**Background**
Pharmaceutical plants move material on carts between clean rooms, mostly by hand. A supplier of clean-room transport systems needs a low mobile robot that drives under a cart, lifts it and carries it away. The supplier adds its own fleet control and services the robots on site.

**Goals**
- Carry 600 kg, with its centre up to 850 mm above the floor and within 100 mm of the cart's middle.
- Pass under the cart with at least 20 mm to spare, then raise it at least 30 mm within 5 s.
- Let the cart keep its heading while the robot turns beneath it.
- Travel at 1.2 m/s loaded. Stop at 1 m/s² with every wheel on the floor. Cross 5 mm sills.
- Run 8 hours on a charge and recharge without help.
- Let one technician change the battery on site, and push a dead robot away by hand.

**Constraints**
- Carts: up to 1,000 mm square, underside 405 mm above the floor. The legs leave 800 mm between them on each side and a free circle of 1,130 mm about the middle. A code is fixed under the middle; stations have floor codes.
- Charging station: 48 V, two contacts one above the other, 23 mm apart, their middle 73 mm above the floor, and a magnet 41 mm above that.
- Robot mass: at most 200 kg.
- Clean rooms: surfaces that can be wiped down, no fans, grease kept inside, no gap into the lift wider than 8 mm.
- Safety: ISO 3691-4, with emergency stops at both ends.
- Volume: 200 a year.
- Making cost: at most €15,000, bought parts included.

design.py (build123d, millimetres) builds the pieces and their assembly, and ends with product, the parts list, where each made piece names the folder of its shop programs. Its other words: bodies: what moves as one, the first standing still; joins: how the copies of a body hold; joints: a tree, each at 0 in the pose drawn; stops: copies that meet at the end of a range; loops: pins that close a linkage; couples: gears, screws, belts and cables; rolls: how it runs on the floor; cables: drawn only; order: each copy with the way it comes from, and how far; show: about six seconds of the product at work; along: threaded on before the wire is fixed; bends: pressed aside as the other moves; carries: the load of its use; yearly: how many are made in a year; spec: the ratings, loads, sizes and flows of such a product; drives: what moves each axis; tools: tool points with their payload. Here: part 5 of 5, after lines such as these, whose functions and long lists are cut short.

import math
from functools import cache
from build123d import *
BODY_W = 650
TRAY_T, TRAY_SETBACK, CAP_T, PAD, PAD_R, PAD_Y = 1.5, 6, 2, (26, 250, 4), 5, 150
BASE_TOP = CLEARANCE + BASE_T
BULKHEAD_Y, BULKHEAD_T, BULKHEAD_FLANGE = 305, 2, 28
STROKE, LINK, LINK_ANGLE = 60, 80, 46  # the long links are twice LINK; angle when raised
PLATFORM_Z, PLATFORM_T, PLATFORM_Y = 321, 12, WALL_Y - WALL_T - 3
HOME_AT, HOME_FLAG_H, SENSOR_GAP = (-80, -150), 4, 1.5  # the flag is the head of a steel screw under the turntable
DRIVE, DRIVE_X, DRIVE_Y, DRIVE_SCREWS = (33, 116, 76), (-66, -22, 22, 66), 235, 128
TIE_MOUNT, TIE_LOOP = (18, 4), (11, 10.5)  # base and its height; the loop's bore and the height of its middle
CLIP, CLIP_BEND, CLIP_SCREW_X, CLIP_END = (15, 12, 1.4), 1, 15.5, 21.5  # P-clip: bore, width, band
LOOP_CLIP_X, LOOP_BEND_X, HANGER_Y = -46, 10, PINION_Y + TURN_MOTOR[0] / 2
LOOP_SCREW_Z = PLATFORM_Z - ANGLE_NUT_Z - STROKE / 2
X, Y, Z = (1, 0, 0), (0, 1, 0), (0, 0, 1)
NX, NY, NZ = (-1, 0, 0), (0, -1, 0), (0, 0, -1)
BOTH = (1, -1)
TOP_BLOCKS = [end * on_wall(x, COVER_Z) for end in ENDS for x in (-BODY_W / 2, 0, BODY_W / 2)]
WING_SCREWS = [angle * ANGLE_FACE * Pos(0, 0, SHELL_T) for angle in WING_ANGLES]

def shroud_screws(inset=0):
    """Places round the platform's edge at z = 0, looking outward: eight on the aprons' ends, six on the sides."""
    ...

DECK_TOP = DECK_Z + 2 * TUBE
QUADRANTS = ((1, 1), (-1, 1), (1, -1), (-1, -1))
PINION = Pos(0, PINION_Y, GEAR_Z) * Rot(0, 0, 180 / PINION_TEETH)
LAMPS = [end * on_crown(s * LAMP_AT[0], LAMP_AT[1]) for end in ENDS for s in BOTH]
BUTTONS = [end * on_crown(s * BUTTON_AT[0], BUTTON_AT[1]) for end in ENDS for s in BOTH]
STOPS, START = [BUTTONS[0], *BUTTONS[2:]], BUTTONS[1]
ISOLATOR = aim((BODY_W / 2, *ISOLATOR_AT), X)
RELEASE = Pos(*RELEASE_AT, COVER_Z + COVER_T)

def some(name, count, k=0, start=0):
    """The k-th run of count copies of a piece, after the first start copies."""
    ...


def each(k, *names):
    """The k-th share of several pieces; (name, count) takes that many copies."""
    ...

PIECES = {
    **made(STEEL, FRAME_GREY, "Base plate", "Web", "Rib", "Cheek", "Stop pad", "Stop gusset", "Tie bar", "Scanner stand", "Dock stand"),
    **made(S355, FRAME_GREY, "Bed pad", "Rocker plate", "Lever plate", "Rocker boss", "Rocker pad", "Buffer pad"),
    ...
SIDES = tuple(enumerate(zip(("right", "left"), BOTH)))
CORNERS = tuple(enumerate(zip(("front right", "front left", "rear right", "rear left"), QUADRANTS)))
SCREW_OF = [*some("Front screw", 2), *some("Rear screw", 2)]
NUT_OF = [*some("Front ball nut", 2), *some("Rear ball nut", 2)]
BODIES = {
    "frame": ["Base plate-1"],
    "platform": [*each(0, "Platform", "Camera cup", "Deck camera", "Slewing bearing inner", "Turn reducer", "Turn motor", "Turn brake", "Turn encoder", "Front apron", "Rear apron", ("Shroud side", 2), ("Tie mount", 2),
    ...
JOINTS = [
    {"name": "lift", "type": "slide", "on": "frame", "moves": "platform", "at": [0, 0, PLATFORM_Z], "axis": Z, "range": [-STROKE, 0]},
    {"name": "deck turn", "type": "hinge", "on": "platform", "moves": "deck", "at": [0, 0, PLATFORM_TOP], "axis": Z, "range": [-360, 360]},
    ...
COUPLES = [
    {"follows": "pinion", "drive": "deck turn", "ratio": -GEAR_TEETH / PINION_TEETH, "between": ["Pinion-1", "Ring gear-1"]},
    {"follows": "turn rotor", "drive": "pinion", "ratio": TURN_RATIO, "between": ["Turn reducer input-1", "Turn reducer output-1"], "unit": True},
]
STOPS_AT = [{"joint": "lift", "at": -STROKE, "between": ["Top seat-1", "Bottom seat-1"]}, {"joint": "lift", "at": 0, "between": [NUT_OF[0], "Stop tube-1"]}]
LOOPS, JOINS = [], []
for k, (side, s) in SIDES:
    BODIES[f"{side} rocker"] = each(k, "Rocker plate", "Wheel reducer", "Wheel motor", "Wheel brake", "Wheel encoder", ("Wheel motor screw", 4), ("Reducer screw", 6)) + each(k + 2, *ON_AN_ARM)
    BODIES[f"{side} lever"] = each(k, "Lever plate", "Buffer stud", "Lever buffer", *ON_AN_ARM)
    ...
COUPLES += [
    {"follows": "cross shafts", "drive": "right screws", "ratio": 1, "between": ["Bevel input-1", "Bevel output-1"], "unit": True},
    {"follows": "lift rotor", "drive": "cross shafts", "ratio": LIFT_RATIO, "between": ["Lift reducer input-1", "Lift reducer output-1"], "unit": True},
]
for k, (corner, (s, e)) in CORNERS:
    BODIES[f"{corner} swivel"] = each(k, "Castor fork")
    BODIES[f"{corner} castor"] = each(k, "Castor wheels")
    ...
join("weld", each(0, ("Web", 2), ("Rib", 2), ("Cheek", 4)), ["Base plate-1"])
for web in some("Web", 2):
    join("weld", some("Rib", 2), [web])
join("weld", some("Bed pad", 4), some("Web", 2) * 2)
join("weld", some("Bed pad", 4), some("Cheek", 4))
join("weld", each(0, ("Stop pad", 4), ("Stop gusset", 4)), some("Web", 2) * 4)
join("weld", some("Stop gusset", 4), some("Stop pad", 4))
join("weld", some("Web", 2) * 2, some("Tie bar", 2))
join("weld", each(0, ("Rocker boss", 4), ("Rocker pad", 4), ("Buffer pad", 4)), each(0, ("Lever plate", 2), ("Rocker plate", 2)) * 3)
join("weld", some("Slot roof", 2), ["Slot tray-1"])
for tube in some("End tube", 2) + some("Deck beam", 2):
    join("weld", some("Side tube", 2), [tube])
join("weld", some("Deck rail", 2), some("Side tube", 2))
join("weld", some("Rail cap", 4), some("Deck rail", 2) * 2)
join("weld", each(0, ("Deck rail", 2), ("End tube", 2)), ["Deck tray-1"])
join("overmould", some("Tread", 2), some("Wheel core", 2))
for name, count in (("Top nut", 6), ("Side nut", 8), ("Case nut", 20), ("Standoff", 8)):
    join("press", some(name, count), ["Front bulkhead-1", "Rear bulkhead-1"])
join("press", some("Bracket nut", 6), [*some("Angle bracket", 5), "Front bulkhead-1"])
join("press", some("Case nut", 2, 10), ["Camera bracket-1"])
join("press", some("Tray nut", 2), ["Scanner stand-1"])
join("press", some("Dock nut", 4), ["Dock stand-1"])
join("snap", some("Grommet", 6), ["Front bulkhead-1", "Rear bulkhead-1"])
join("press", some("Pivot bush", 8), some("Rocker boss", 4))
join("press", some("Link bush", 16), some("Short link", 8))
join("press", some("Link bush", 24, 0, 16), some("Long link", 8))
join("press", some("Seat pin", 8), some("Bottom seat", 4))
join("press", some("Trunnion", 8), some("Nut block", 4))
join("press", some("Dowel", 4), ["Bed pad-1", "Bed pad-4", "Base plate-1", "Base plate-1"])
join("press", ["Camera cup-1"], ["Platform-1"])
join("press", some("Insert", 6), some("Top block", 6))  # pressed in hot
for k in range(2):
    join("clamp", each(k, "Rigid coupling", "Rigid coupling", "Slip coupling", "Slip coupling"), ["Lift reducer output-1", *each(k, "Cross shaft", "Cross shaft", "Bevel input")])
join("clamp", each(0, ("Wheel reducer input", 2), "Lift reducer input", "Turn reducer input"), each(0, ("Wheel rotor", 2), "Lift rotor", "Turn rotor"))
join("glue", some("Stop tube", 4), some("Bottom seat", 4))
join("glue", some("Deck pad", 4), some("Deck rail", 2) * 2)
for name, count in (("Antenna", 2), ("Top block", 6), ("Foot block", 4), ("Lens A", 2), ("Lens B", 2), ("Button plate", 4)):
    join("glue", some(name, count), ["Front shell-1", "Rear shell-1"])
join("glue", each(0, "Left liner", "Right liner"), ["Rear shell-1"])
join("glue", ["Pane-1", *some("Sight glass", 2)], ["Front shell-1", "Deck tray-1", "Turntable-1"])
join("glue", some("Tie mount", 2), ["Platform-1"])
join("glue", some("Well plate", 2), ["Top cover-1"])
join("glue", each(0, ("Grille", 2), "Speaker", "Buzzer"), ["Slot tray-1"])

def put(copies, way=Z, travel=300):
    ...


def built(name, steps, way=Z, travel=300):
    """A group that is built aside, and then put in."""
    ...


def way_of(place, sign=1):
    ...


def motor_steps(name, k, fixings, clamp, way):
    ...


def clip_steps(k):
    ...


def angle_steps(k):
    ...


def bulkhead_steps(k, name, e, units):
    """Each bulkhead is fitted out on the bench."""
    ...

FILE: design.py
def arm_steps(i, name, plate, fitting):
    """The lever or rocker at corner i: welded, bushed and fitted out aside, then pinned to the chassis."""
    (s, e), bushes = QUADRANTS[i], some("Pivot bush", 2, i)
    out, back = (s, 0, 0), (-s, 0, 0)
    arm = [put(plate), put(each(i, "Rocker boss"), out, 50), put(each(i, "Rocker pad"), NZ, 50), put(each(i, "Buffer pad"), (0, 0, -e), 20), put(bushes[0], back, 25), put(bushes[1], out, 25), *fitting]
    pin = [put(each(i, "Rocker pin")), put(each(i, "Shim ring"), back, 140)]
    return [*built(name, arm, out, 320), *built(f"{name} pin", pin, out, 160), {"put": each(i, "Keeper"), "path": [[0, 0, 10], [0, 50 * e, 0], [0, 0, 80]]}, put(some("Keeper screw", 2, i), back, 90)]


def rocker_steps(k, side, s):
    out, back = (s, 0, 0), (-s, 0, 0)
    drive = [put(each(k, "Wheel reducer", "Wheel reducer input", "Wheel reducer output")), *motor_steps("Wheel", k, some("Wheel motor screw", 4, k), k, back)]
    wheel = [put(each(k, "Wheel core")), {"put": each(k, "Tread"), "in_place": "poured"}]  # injected round the core in a mould
    fitting = [*built(f"{side} drive", drive, back, 80), put(some("Reducer screw", 6, k), out, 40), *built(f"{side} wheel", wheel, out, 80), put(some("Wheel screw", 6, k), out, 40)]
    return [*arm_steps(k, f"{side} lever", each(k, "Lever plate"), [put(each(k, "Buffer stud", "Lever buffer"), NZ, 30)]), *arm_steps(k + 2, f"{side} rocker", each(k, "Rocker plate"), fitting)]


def linkage_steps(k, corner, e):
    ways, out, back = ((e, 0, 0), (-e, 0, 0)), (0, e, 0), (0, -e, 0)

    def pair(name, copies=None, travel=40):
        return [put(copy, way, travel) for copy, way in zip(copies or some(name, 2, k), ways)]

    def link_steps(name, i, bushes):
        return built(f"{corner} {name.lower()} {i + 1}", [put(some(name, 2, k)[i]), put(some("Link bush", bushes, 2 * k + i, 16 * (bushes == 3)), ways[1 - i], 15)], ways[i], 40)

    clips = some("Pin clip", 6, k)
    block = built(f"{corner} nut block", [put(each(k, "Nut block")), *pair("Trunnion")], back, 200)
    screw = [put([SCREW_OF[k], NUT_OF[k]]), *block, put(some("Nut screw", 4, k), out, 30)]
    steps = [
        put(each(k, "Bottom seat")), *pair("Seat pin"), put(each(k, "Thrust bearing inner", "Thrust bearing outer"), back, 40), put(each(k, "Bore clip"), back, 20), put(each(k, "Stop tube"), out, 20),
        *built(f"{corner} ball screw", screw, out, 160), put(each(k, "Lock nut"), back, 30), put(each(k, "Coupling"), back, 30),
        *link_steps("Short link", 0, 2), put(each(k, "Mid pin"), ways[1], 90), *link_steps("Short link", 1, 2), *pair("", clips[:2], 10),
        *link_steps("Long link", 0, 3), put(each(k, "Top pin"), ways[1], 90), put(each(k, "Top seat"), ways[1], 100), *link_steps("Long link", 1, 3), *pair("", clips[2:4], 10), *pair("", clips[4:], 10),
        *[put([inner, outer], way, 25) for inner, outer, way in zip(some("Roller inner", 2, k), some("Roller outer", 2, k), ways)], *pair("Roller clip", travel=10),
    ]
    return built(f"{corner} linkage", steps, out, 260)


def cross_shaft_steps(k, side, s):
    out, shaft = (s, 0, 0), [put(each(k, "Cross shaft")), put(each(k, "Cross key"), NZ, 10)]
    return [put(each(k, "Rigid coupling"), out, 30), *built(f"{side} cross shaft", shaft, out, 30), put(each(k, "Slip coupling"), out, 30), put(each(k, "Bevel box", "Bevel input", "Bevel output"), out, 100)]


def button_steps(place, collar, parts, nut):
    return [*([put(collar, way_of(place), 20)] if collar else []), put(parts[:2], way_of(place), 30), put(nut, way_of(place, -1), 20), *[put(part, way_of(place, -1), 20) for part in parts[2:]]]


def shell_steps(k, name, e):
    inside, steps = (0, -e, 0), [put(f"{name.capitalize()}-1")]
    steps += [put(copy, way_of(block * Rot(90, 0, 0)), 30) for copy, block in zip(some("Top block", 3, k), TOP_BLOCKS[3 * k:])]
    steps += [put(some("Insert", 3, k), Z, 12), put(each(k, "Lens A", "Lens B", "Antenna", ("Foot block", 2)), inside, 150)]
    for i in (2 * k, 2 * k + 1):
        steps += [put(each(i, "Lamp board"), way_of(LAMPS[i], -1), 20), put(some("Lamp screw", 2, i), way_of(LAMPS[i], -1), 20), put(each(i, "Button plate"), way_of(BUTTONS[i], -1), 20)]
    for i in (0,) if e > 0 else (1, 2):
        steps += button_steps(STOPS[i], each(i, "Stop collar"), each(i, "Stop button", "Stop head", "Stop contacts"), each(i, "Stop nut"))
    if e > 0:
        steps += [*button_steps(START, "Start collar-1", each(0, "Start button", "Start cap", "Start contacts"), "Start nut-1"), put("Pane-1", inside, 150)]
    else:
        steps += [put(each(0, "Left liner", "Right liner"), inside, 150)]
    return [*built(name, steps, (0, e, 0), 200), *[put(each(i, "Shell screw"), way_of(WING_SCREWS[i]), 20) for i in (2 * k, 2 * k + 1)]]


LIFT_STEPS = [
    put("Lift base-1"), put(some("Rail", 8)), put(some("Sunk screw", 16, 0, 12), NZ, 30),
    put(each(0, ("Sensor bracket", 2), ("Cable guard", 2))), put(some("Bracket screw", 8), Z, 60),
    *[step for k, (_, s) in SIDES for step in (put(some("Sensor", 2, k), (s, 0, 0), 60), put(some("Sensor nut", 2, k), (-s, 0, 0), 30))],
    *built("lift drive", [put(each(0, "Lift reducer", "Lift reducer input", "Lift reducer output")), *motor_steps("Lift", 0, some("Servo screw", 4), 2, NY)]),
    *[step for k, (side, s) in SIDES for step in cross_shaft_steps(k, side, s)], put(some("Sunk screw", 12), NZ, 30),
    *[step for k, (corner, (_, e)) in CORNERS for step in linkage_steps(k, corner, e)], put(some("Well post", 4)), put(some("Sunk screw", 20, 0, 28), NZ, 30),
]
PLATFORM_STEPS = [
    put("Platform-1"), put("Camera cup-1", NZ, 40), put("Deck camera-1", Z, 50), put(some("Camera screw", 2, 2), NZ, 40), *angle_steps(4), *clip_steps(0),
    *built("turn drive", [put(each(0, "Turn reducer", "Turn reducer input", "Turn reducer output")), *motor_steps("Turn", 0, some("Servo screw", 4, 1), 3, NZ), put("Key-1", way_of(PINION * Rot(0, 90, 0)), 20)], NZ, 60),
    put(some("Turn drive screw", 4), Z, 40), put("Pinion-1", Z, 50), put("Set screw-1", way_of(PINION * Rot(0, 90, 0)), 15),
    *built("slewing ring", [put("Ring gear-1"), put(each(0, "Slewing bearing inner", "Slewing bearing outer"), NZ, 40), put(some("Gear screw", 6), NZ, 40)], Z, 60),
    put(some("Bearing screw", 6), NZ, 40), put("Sensor-5", NZ, 60), put("Sensor nut-5", Z, 50),
    put(some("Tie mount", 2), NZ, 20),
]
SHROUD_SCREW_STEPS = [put(copy, way_of(place), 15) for copy, place in zip(some("Shroud screw", 14), shroud_screws())]
SHROUD_STEPS = [
    *[step for k, e in enumerate(BOTH) for step in ({"put": each(k, "Well wall"), "path": [[0, 10 * e, 0], [0, 0, 150]]}, put(some("Wall screw", 4, k), (0, e, 0), 20))],
    put("Front apron-1", Y, 50), put("Rear apron-1", NY, 50), *SHROUD_SCREW_STEPS[:8], put("Shroud side-1", X, 100), put("Shroud side-2", NX, 100), *SHROUD_SCREW_STEPS[8:],
]
SCANNER_STEPS = [
    put("Scanner stand-1"), put(some("Tray nut", 2), NY, 10),
    *built("slot tray", [put("Slot tray-1"), put(some("Slot roof", 2), Y, 120), put(some("Grille", 2), Y, 120), put(["Speaker-1", "Buzzer-1"], NY, 30)], Y, 40),
    put(some("Tray screw", 2), Y, 120), put(["Scanner-1", "Scanner optics-1"], Z, 120), put(some("Scanner screw", 4), NY, 20),
]
DOCK_STEPS = [
    put("Dock stand-1"), put(some("Dock nut", 4), Y, 8),
    *built("contacts", [put("Contact block-1"), put(some("Contact bar", 2), NY, 20), put(some("Contact post", 4), Y, 20), put(some("Bar screw", 4), Y, 30)], NY, 30), put(some("Dock screw", 4), NY, 30),
    put(["Lidar-1", "Lidar optics-1"], NY, 60), put(some("Camera screw", 2), Y, 20),
    put(each(0, "Charge fuse", "Charge relay"), Y, 60), put(some("Case screw", 4, 8), Y, 50), put("Dock sensor-1", Y, 60), put("Sensor nut-6", NY, 25),
]
DECK_STEPS = [
    put("End tube-1"), put("Side tube-1", X, 50), put("Side tube-2", NX, 50), put("End tube-2", NY, 50), put(some("Deck beam", 2), Z, 70), put(some("Deck rail", 2), Z, 70),
    put(some("Rail cap", 2), Y, 20), put(some("Rail cap", 2, 1), NY, 20), put("Deck tray-1", Z, 50), put("Sight glass-1", NZ, 70), put(some("Deck pad", 4), Z, 20),
]
ORDER = [
    put("Base plate-1"), put(some("Web", 2)), put(some("Rib", 2)), put(some("Cheek", 4)), put(some("Stop pad", 4)),
    *[put(each(k, "Stop gusset"), (s, 0, 0), 220) for k, (_, (s, _)) in CORNERS], put(some("Tie bar", 2)), put(some("Bed pad", 4)), put(some("Dowel", 4), Z, 30),
    *[put(each(k, "Rocker stop", "Stop buffer"), NZ, 140) for k in range(4)], put(some("Rocker stop nut", 4), Z, 30),
    *built("camera bracket", [put("Camera bracket-1"), put(some("Case nut", 2, 10), NZ, 80), put("Floor camera-1"), put(some("Case screw", 2, 4), Z, 60)]), put(some("Case screw", 2, 15), Z, 130),
    *[step for k, (side, s) in SIDES for step in rocker_steps(k, side, s)], *[put(each(k, "Castor plate", "Castor fork", "Castor wheels"), NZ, 100) for k in range(4)], put(some("Castor screw", 16), NZ, 70),
    *[step for k in range(4) for step in angle_steps(k)], put(some("Servo drive", 4)), put(some("Case screw", 8), Z, 130), put("Battery-1", NY, 420), put(some("Stand screw", 2, 2), Z, 130),
    *bulkhead_steps(0, "front bulkhead", 1, ("Computer", "Safety controller", "Radio", "Control board")),
    *bulkhead_steps(1, "rear bulkhead", -1, ("Converter", "Contactor", "Fuse", "Brake chopper", "Power board")),
    *built("lift", LIFT_STEPS), put(some("Lift base screw", 8), Z, 170), *built("platform", PLATFORM_STEPS), put(some("Top seat screw", 8), Z, 60), *SHROUD_STEPS,
    *built("depth camera", [put("Camera stand-1"), put("Depth camera-1", Y, 30), put(some("Camera screw", 2, 1), NY, 20)]), put(some("Stand screw", 2, 1), Z, 100),
    {"group": "scanner", "steps": SCANNER_STEPS}, {"put": ["@scanner"], "path": [[0, 30, 0], [0, 0, 300]]}, put(some("Stand screw", 2), Z, 260),
    *built("dock", DOCK_STEPS), put(some("Stand screw", 4, 0, 6), Z, 260),
    *shell_steps(0, "front shell", 1), *shell_steps(1, "rear shell", -1),
    *built("right cover", [put("Right cover-1"), *button_steps(ISOLATOR, None, each(0, "Main switch", "Main switch knob", "Main switch contacts"), "Main switch nut-1")], X, 80), put("Left cover-1", NX, 80),
    put(some("Side screw", 2) + some("Side screw", 2, 2), X, 20), put(some("Side screw", 2, 1) + some("Side screw", 2, 3), NX, 20),
    *built("top cover", [put("Top cover-1"), put(some("Well plate", 2), NZ, 20), *button_steps(RELEASE, None, each(0, "Release button", "Release cap"), "Release nut-1")], Z, 120), put(some("Top screw", 12), Z, 20),
    *built("turntable", [put("Turntable-1"), put("Home flag-1", NZ, 15), put("Sight glass-2", Z, 10)], Z, 40), *built("deck", DECK_STEPS, Z, 40), put(some("Deck screw", 4), Z, 90),
]

# ---------------------------------------------------------------- cables
def cable(d, finish, *corners, rides=("frame", 0)):
    """Straight runs through corners, bent at three diameters. rides: the body that carries its first so many corners."""
    path = [Vector(corner) for corner in corners]
    ways = [(b - a).normalized() for a, b in zip(path, path[1:])]
    points = [(path[0], ways[0], 0)]
    for k, (corner, before, after) in enumerate(zip(path[1:], ways, ways[1:]), 1):
        reach = 3 * d * math.tan(math.radians(before.get_angle(after) / 2))
        if (corner - before * reach - points[-1][0]).length > 1:
            points.append((corner - before * reach, before, k))
        points.append((corner + after * reach, after, k))
    if (path[-1] - points[-1][0]).length > 1:
        points.append((path[-1], ways[-1], len(ways)))
    through = [[rides[0] if k < rides[1] else "frame", [round(v, 2) for v in at], [round(v, 4) for v in way]] for at, way, k in points]
    return {"d": d, "finish": finish, "through": through}


def looped(d, finish, out, up, lead, tail):
    """A cable of the moving loop, out and up from the middle of its sleeved bundle. lead, tail: its corners on the platform and on the chassis."""
    near, far, z = LOOP_Y[0] - out, LOOP_Y[1] + out, LOOP_SCREW_Z - CLIP_SCREW_X + up
    first = cable(d, finish, *lead, (lead[-1][0], near, z + STROKE / 2), (LOOP_BEND_X, near, z + STROKE / 2), rides=("platform", math.inf))
    last = cable(d, finish, (LOOP_BEND_X, far, z), (tail[0][0], far, z), *tail)
    apex = ["frame", [round(LOOP_BEND_X + (far - near) / 2, 2), round((near + far) / 2, 2), z], list(Y)]
    return {**first, "through": [*first["through"], apex, *last["through"]]}


RED, BLACK, ORANGE, GREEN, GREY, YELLOW = (f"{colour} plastic" for colour in ("red", "black", "orange", "green", "grey", "yellow"))
DRIVE_TOP, DRIVE_LINK_Y = BASE_TOP + DRIVE[2] + 4, DRIVE_Y + 44
LOOP_Y, LOOM_Z = (HANGER_Y + CLIP[0] / 2 + CLIP[2], BULKHEAD_Y - CLIP[0] / 2 - CLIP[2]), PLATFORM_Z - TIE_LOOP[1]  # axes of the two clips; of the ties
# Rails
#   48 V battery: LiFePO4 pack, 60 A (120 A for 3 s), behind an 80 A fuse; the main switch wakes its protection board. 10 mm2.
#     Its 1536 Wh last 8.7 h at a mean of 176 W: 98 W of electronics, and driving for 60% of the time, half of it with the rated load.
#   48 V charge: from the pack's charge port through a 30 A fuse and a normally open relay to the upper contact bar, and back by the lower one; 20 A, 6 mm2.
#   48 V drives: through the contactor to the power board, one blade fuse and one 2 x 2.5 mm2 cable for each drive and for the brake chopper.
#     The board's relay and 22 ohm fill the bus for 0.5 s before the contactor closes. The chopper takes what braking or lowering gives back when the pack cannot.
#   24 V: converter, 8 A, fed ahead of the contactor through a 7.5 A fuse; the control board shares it out through four self-resetting fuses. 3.3 V: on the control board, 0.5 A.
#   24 V brakes, 1.6 A: from the safety controller only, through two relay contacts in series for the wheels and two for lift and turn, with safe torque off in the drives' yellow cable.
# Drivers and inputs
#   Wheel motors 18 A (29 A peak), 4 x 2.5 mm2; lift motor 9 A, 4 x 1.5 mm2; turn motor 7.5 A, 4 x 1 mm2: a 20 A / 60 A servo drive each, limited to these currents, orange cable.
#     At 9 A the lift gives 22 N m to both bevel boxes together. If one side jams or one nut meets its stop first, that side's coupling slips at 12 N m: 12.9 kN on a single screw, of 15.
#   Brakes, 0.4 A: the brake output of the same drive, a screened pair in the orange cable. Encoders, 5 V: the drive's feedback input, green cable.
#   Safety controller, two channels throughout, yellow cables:
#     Scanner or lidar field: the drives brake under power at 1 m/s2, the brakes close at standstill and the contactor stays in. If the speed does not fall, it acts as for a stop button.
#     Stop buttons: the same watched ramp; then safe torque off, brake supplies and contactor drop. The contactor's mirror contact must be closed for a restart.
#     Wheel speed comes from both encoders, through the drives' feedback plugs. It picks the scanner's field, and holds reversing and the corners in a spin to 0.3 m/s. Working ramps are 0.5 m/s2.
#     Deck turn and lift are watched through their encoders in the same way. The deck turns at 35 deg/s at most, which cancels the body's spin, and at 24 deg/s over the floor:
#       0.3 m/s and 140 N at the corner of a 1 m cart. It stops with the wheels for a field or a button, and must stand still whenever the robot travels straight.
#     The lift's encoder and the rear left sensors say whether the deck is down; if it is not, the wide fields for a cart hold. If they disagree, a coupling has slipped, and the lift is locked out.
#     Charge relay: closed only while the dock sensor sees the charger's magnet, the wheels stand still and no stop button is pressed. Its auxiliary contact must have opened before the robot leaves.
#     Release button: opens the wheel brakes alone, with torque off and below walking pace.
#   Control board: front right lift sensors, home sensor and start button in; lamps (0.04 A each) and buzzer out; CAN and 24 V logic supply to the drives; CAN to battery and computer.
#   Computer: scanner data, and lidar, code cameras and radio with power over Ethernet; depth camera on USB; speaker. There is no fan.
# Each cable is drawn as one line from plug to plug, without its cores, plugs and lugs
CABLES = [
    cable(7, RED, (84, -384, 120), (84, -384, 190), (234, -384, 190), (234, -341, 190)),  # battery plus to fuse
    cable(7, RED, (234, -341, 240), (234, -393, 240), (174, -393, 215), (174, -369, 215)),  # fuse to contactor
    cable(7, RED, (147, -369, 215), (147, -393, 215), (78, -393, 213), (78, -327, 213)),  # contactor to power board
    cable(7, BLACK, (75, -384, 120), (75, -384, 138), (78, -391, 149), (78, -391, 252), (78, -327, 252)),  # battery minus to power board
    cable(6, RED, (45, -384, 120), (45, -384, 140), (84, -407, 140), (84, -407, 87), (84, -426, 87)),  # battery's charge port to charge fuse
    cable(6, RED, (84, -426, 61), (84, -397, 61), (-84, -397, 61), (-84, -416, 61)),  # charge fuse to charge relay
    cable(6, RED, (-84, -416, 87), (-84, -397, 87), (-22, -397, 84), (-22, -448, 84)),  # charge relay to upper contact bar
    cable(6, BLACK, (22, -448, 61), (22, -415, 61), (8, -410, 141), (36, -384, 141), (36, -384, 120)),  # lower contact bar to battery
    cable(3, BLACK, (0, -420, 114), (0, -408, 114), (-56, -405, 74), (-74, -405, 74), (-74, -416, 74)),  # dock sensor to the charge relay's plug
    cable(4, YELLOW, (-94, -416, 74), (-94, -407, 74), (-66, -371, 156), (-66, -341, 156), (-43, -255, 156), (-43, -157, 164), (-43, 55, 164), (-43, 154, 174), (-43, 221, 174), (30, 349, 174),
          (83, 349, 208), (103, 375, 208), (159, 375, 222), (159, 355, 222)),  # charge relay and dock sensor to safety controller
    cable(4, GREY, (285, -249, 203), (285, -249, 158), (285, -299, 158), (66, -299, 158), (66, -384, 158), (66, -384, 120)),  # main switch to battery
    cable(4, RED, (174, -363, 219), (174, -363, 237), (-69, -363, 237), (-69, -363, 213), (-69, -327, 213)),  # unswitched plus to power board
    cable(5, GREY, (-69, -330, 252), (-69, -365, 252), (-165, -365, 180), (-165, -347, 180)),  # power board to converter
    cable(7, BLACK, (51, -333, 252), (51, -375, 252), (51, -375, 182), (286, -375, 182), (286, -351, 182)),  # power board to brake chopper
    cable(5, GREY, (-213, -347, 180), (-213, -365, 180), (-198, -365, 164), (-52, -365, 164), (-52, 47, 164), (-52, 56, 174), (-52, 342, 174), (-18, 342, 240),
          (-18, 324, 240)),  # converter to control board
    cable(7, BLACK, (-45, -333, 252), (-45, -357, 252), (-74, -357, 164), (-74, 95, 164), (-84, 137, 164), (-84, 190, 164), (-66, 257, 164), (-66, 257, 110)),  # power board to left wheel's drive
    cable(7, BLACK, (-21, -333, 252), (-21, -357, 252), (-59, -357, 164), (-59, 142, 164), (-59, 160, 151), (-22, 257, 151), (-22, 257, 110)),  # power board to turn drive
    cable(7, BLACK, (3, -333, 252), (3, -357, 252), (58, -357, 164), (58, 145, 164), (58, 162, 151), (22, 257, 151), (22, 257, 110)),  # power board to lift drive
    cable(7, BLACK, (27, -333, 252), (27, -357, 252), (66, -357, 164), (66, 77, 164), (66, 89, 172), (66, 257, 172), (66, 257, 110)),  # power board to right wheel's drive
    cable(11, ORANGE, (39, 15, 88), (39, 130, 88), (39, 130, 163), (66, 191, 163), (66, 191, 110), rides=("right rocker", 1)),  # right wheel motor and brake
    cable(5, GREEN, (39, 15, 112), (39, 90, 103), (73, 90, 145), (73, 197, 145), (61, 213, 145), (61, 213, 110), rides=("right rocker", 1)),  # right wheel encoder
    cable(11, ORANGE, (-39, 15, 88), (-39, 117, 88), (-39, 117, 164), (-66, 191, 164), (-66, 191, 110), rides=("left rocker", 1)),  # left wheel motor and brake
    cable(5, GREEN, (-39, 15, 112), (-39, 74, 104), (-48, 88, 104), (-48, 187, 145), (-61, 213, 145), (-61, 213, 110), rides=("left rocker", 1)),  # left wheel encoder
    cable(4, YELLOW, (71, 213, 110), (71, 213, 157), (76, 213, 171), (76, 311, 171), (76, 370, 256), (174, 370, 256), (174, 355, 256)),  # right wheel's speed to safety controller
    cable(4, YELLOW, (-71, 213, 110), (-71, 213, 167), (108, 344, 167), (108, 370, 199), (162, 370, 256), (162, 355, 256)),  # left wheel's speed to safety controller
    cable(4, YELLOW, (-17, 213, 110), (-17, 213, 117), (-17, 254, 178), (19, 341, 178), (89, 354, 222), (116, 375, 222), (144, 375, 222), (144, 355, 222)),  # deck's speed to safety controller
    cable(4, YELLOW, (17, 213, 110), (17, 213, 118), (12, 296, 164), (12, 322, 186), (93, 343, 186), (129, 368, 200), (129, 368, 222), (129, 355, 222)),  # lift's height to safety controller
    cable(9, ORANGE, (15, -242, 176), (76, -242, 176), (76, -207, 163), (76, 191, 163), (22, 191, 163), (22, 191, 110)),  # lift motor and brake
    cable(5, GREEN, (15, -242, 200), (44, -242, 200), (44, -213, 164), (44, 127, 164), (22, 213, 164), (22, 213, 110)),  # lift encoder
    looped(8, ORANGE, 0, -3, [(-15, 128, 111), (-77, 128, 111)],
           [(-77, 191, 181), (-22, 191, 181), (-22, 191, 110)]),  # turn motor and brake
    looped(5, GREEN, 3, 3, [(-15, 152, 111), (-69, 152, 111), (-69, 142, 268.5)],
           [(-71, 299, 182), (-22, 213, 182), (-22, 213, 110)]),  # turn encoder
    looped(5, GREEN, -3.5, 3, [(0, 0, 323), (0, 0, 296), (-63, 0, LOOM_Z), (-63, 120, LOOM_Z), (-76, 150, 268.5)],
           [(-97, 293, 180), (-67, 293, 180), (-67, 317, 180), (-143, 375, 180), (-162, 375, 192), (-162, 357, 192)]),  # deck camera
    looped(3, BLACK, 5.5, -1, [(*HOME_AT, 314.5), (*HOME_AT, 300), (-68, -130, LOOM_Z), (-68, 100, LOOM_Z), (-63, 110, 264.5)],
           [(-62, 295, 182), (-62, 335, 182), (18, 335, 182), (18, 335, 240), (18, 324, 240)]),  # home sensor of the deck
    cable(5, GREY, (-71, 279, 110), (-71, 279, 160), (-71, 342, 160), (-71, 342, 261), (-36, 342, 261), (-36, 324, 261)),  # first drive to control board
    *[cable(4, GREY, (a + 5, DRIVE_LINK_Y, DRIVE_TOP), (a + 5, DRIVE_LINK_Y, DRIVE_TOP + 24), (b - 5, DRIVE_LINK_Y, DRIVE_TOP + 24), (b - 5, DRIVE_LINK_Y, DRIVE_TOP))
      for a, b in zip(DRIVE_X, DRIVE_X[1:])],  # CAN, 24 V, brake supplies and safe torque off, from drive to drive
    cable(5, YELLOW, (71, 279, 110), (71, 279, 178), (71, 332, 178), (125, 373, 178), (144, 373, 188), (144, 355, 188)),  # last drive to safety controller
    cable(4, GREY, (57, -384, 120), (57, -384, 156), (57, -99, 156), (34, -87, 161), (34, 155, 161), (7, 183, 161), (7, 339, 161), (18, 339, 261), (18, 324, 261)),  # battery to control board
    cable(5, YELLOW, (159, -339, 242), (159, -339, 261), (123, -339, 261), (51, -339, 165), (51, 99, 165), (51, 108, 172), (51, 327, 172), (219, 327, 172), (219, 373, 188),
          (189, 373, 188), (189, 355, 188)),  # contactor: coil and mirror contact, with the precharge lead
    cable(3, YELLOW, (159, -339, 188), (159, -339, 149), (-93, -339, 149), (-93, -339, 213), (-93, -325, 213)),  # precharge lead, on to the power board
    cable(4, YELLOW, (165, -414, 95), (165, -414, 120), (74, -310, 166), (83, -286, 166), (83, 283, 166), (73, 313, 166), (152, 341, 166), (152, 370, 182), (174, 370, 188),
          (174, 355, 188)),  # rear stop buttons
    cable(4, YELLOW, (153, -417, 95), (153, -417, 128), (100, -463, 128), (-100, -463, 128), (-153, -417, 128), (-153, -417, 95)),  # from one rear stop button to the other
    cable(4, YELLOW, (153, 417, 95), (153, 417, 110), (126, 356, 110), (126, 356, 176), (126, 375, 188), (159, 375, 188), (159, 355, 188)),  # front stop button
    cable(5, YELLOW, (8.5, 360, 194), (8.5, 339, 194), (99, 339, 194), (99, 373, 194), (129, 373, 188), (129, 355, 188)),  # scanner to safety controller
    cable(5, GREEN, (-8.5, 360, 194), (-8.5, 336, 194), (-102, 336, 194), (-102, 375, 194), (-132, 375, 192), (-132, 357, 192)),  # scanner to computer
    cable(4, GREY, (54, 324, 261), (54, 371, 261), (132, 371, 261), (135, 360, 256), (135, 355, 256)),  # control board to safety controller
    cable(5, GREY, (-54, 324, 261), (-54, 334, 261), (-54, 375, 226), (-207, 375, 226), (-207, 375, 192), (-207, 357, 192)),  # control board to computer
    cable(5, GREEN, (-3, -417, 187), (-3, -318, 187), (-3, -298, 162), (-36, -298, 162), (-36, 281, 162), (-121, 375, 186), (-147, 375, 192), (-147, 357, 192)),  # lidar to computer
    cable(4, YELLOW, (3, -417, 187), (3, -316, 187), (3, -299, 166), (37, -299, 166), (37, 67, 166), (67, 67, 181), (67, 338, 181), (106, 370, 210), (150, 370, 256),
          (150, 355, 256)),  # lidar's field output to safety controller
    cable(5, GREEN, (-16, 28, 112), (-16, 64, 112), (-54, 64, 127), (-54, 298, 127), (-54, 298, 158), (-104, 381, 192), (-177, 381, 192), (-177, 357, 192)),  # floor camera
    cable(4, BLACK, (-20, 442, 92), (-20, 353, 92), (-20, 353, 192), (-95, 353, 192), (-95, 386, 192), (-192, 386, 192), (-192, 357, 192)),  # depth camera
    cable(5, GREEN, (258, 337, 198), (258, 375, 198), (258, 375, 233), (-222, 375, 233), (-222, 375, 192), (-222, 357, 192)),  # radio
    cable(3, BLACK, (246, 337, 240), (246, 392, 240), (35, 392, 240), (25, 392, 248), (25, 468, 248)),  # front antenna
    cable(3, BLACK, (270, 337, 240), (270, 349, 240), (270, 349, 155), (270, 312, 155), (67, 312, 155), (-64, 118, 155), (-64, 111, 162), (-64, -353, 162), (-25, -401, 248),
          (-25, -468, 248)),  # rear antenna
    cable(3, BLACK, (186, 342, 147), (186, 330, 147), (-219, 330, 147), (-219, 372, 192), (-237, 372, 192), (-237, 357, 192)),  # speaker
    cable(3, BLACK, (-186, 342, 147), (-186, 330, 147), (-186, 330, 168), (-186, 348, 168), (-36, 348, 168), (-36, 348, 240), (-36, 324, 240)),  # buzzer
    cable(4, GREY, (-153, 417, 95), (-153, 417, 114), (-97, 356, 114), (-97, 356, 240), (-54, 356, 240), (-54, 324, 240)),  # start button
    cable(4, YELLOW, (268, -288, 272), (268, -288, 161), (84, -288, 161), (84, 297, 161), (60, 297, 161), (60, 375, 256), (186, 375, 256), (186, 355, 256)),  # brake release button
    cable(3, BLACK, (259, 260, 188), (273, 260, 188), (273, 299, 162), (76, 299, 162), (54, 344, 162), (54, 344, 240), (54, 324, 240)),  # sensor for deck down
    cable(3, BLACK, (259, 221, 188), (271, 221, 188), (271, 273, 147), (56, 273, 147), (56, 335, 203), (36, 335, 240), (36, 324, 240)),  # sensor for deck up
    cable(3, YELLOW, (-259, -221, 188), (-270, -221, 188), (-270, -258, 188), (-259, -258, 188)),  # from one rear left sensor to the other's plug
    cable(4, YELLOW, (-259, -262, 188), (-272, -262, 188), (-272, -287, 163), (-85, -287, 163), (-85, 78, 163), (-61, 133, 181), (2, 239, 181), (2, 340, 159), (75, 340, 159), (106, 379, 196),
          (174, 379, 222), (174, 355, 222)),  # rear left sensors to safety controller
    cable(4, GREY, (183, 426, 197), (183, 426, 184), (98, 426, 184), (36, 426, 261), (36, 324, 261)),  # front lamps
    cable(4, GREY, (204, 417, 197), (204, 417, 184), (128, 417, 184), (128, 417, 224), (-160, 417, 224), (-160, 417, 184), (-183, 426, 184), (-183, 426, 197)),  # from one front lamp to the other
    cable(4, GREY, (-183, -426, 197), (-183, -426, 184), (-67, -426, 184), (-67, -353, 166), (-67, 112, 166), (-62, 120, 175), (-62, 341, 175), (-18, 341, 261),
          (-18, 324, 261)),  # rear lamps
    cable(4, GREY, (-204, -417, 197), (-204, -417, 182), (-190, -400, 182), (183, -400, 182), (183, -426, 182), (183, -426, 197)),  # from one rear lamp to the other
]

product = {
    "name": "Lifting cart-transport mobile robot",
    "yearly": 200,
    "pieces": PIECES,
    "bodies": BODIES,
    "joins": JOINS,
    "joints": JOINTS,
    "loops": LOOPS,
    "couples": COUPLES,
    "stops": STOPS_AT,
    "bends": [each(k, "Lever buffer") + each(k + 2, "Buffer pad") for k, _ in SIDES],
    "rolls": {"along": Y, "wheels": [[f"{side} wheel", f"Tread-{k + 1}"] for k, (side, _) in SIDES] + [[f"{corner} castor", f"Castor wheels-{k + 1}"] for k, (corner, _) in CORNERS]},
    "drives": [
        *[{"joint": f"{side} wheel", "by": each(k, "Wheel motor", "Wheel rotor"), "rated": 44, "peak": 70, "speed": 900, "brake": True} for k, (side, _) in SIDES],
        # The deck rises at 34 mm/s at the bottom and 12 mm/s at the top, 3.1 s in all; the speed is the mean
        {"joint": "lift", "by": each(0, "Lift motor", "Lift rotor"), "rated": 7800, "peak": 7800, "speed": 19, "brake": True},
        {"joint": "deck turn", "by": each(0, "Turn motor", "Turn rotor"), "rated": 100, "peak": 100, "speed": 35, "brake": True},
    ],
    "tools": [{"on": "Deck tray-1", "at": [0, 0, DECK_TOP + PAD[2]], "payload_kg": 600}],  # the cart stands on the four pads, 4 above the tray
    "carries": [{"on": some("Deck pad", 4), "newtons": 5900}],
    "cables": CABLES,
    "order": ORDER,
    "show": [
        {"move": {"lift": -STROKE}, "seconds": 1},
        {"move": {"roll": 500}, "seconds": 1.3},
        {"light": True, "seconds": 0.3},
        {"move": {"lift": 0}, "seconds": 1.2},
        {"move": {"deck turn": 180}, "seconds": 1.5},
        {"move": {"roll": 0}, "seconds": 1.3},
    ],
    "spec": {"size": [None, BODY_W, None], "grams": 150000, "volts": 48, "run_hours": 8},
}
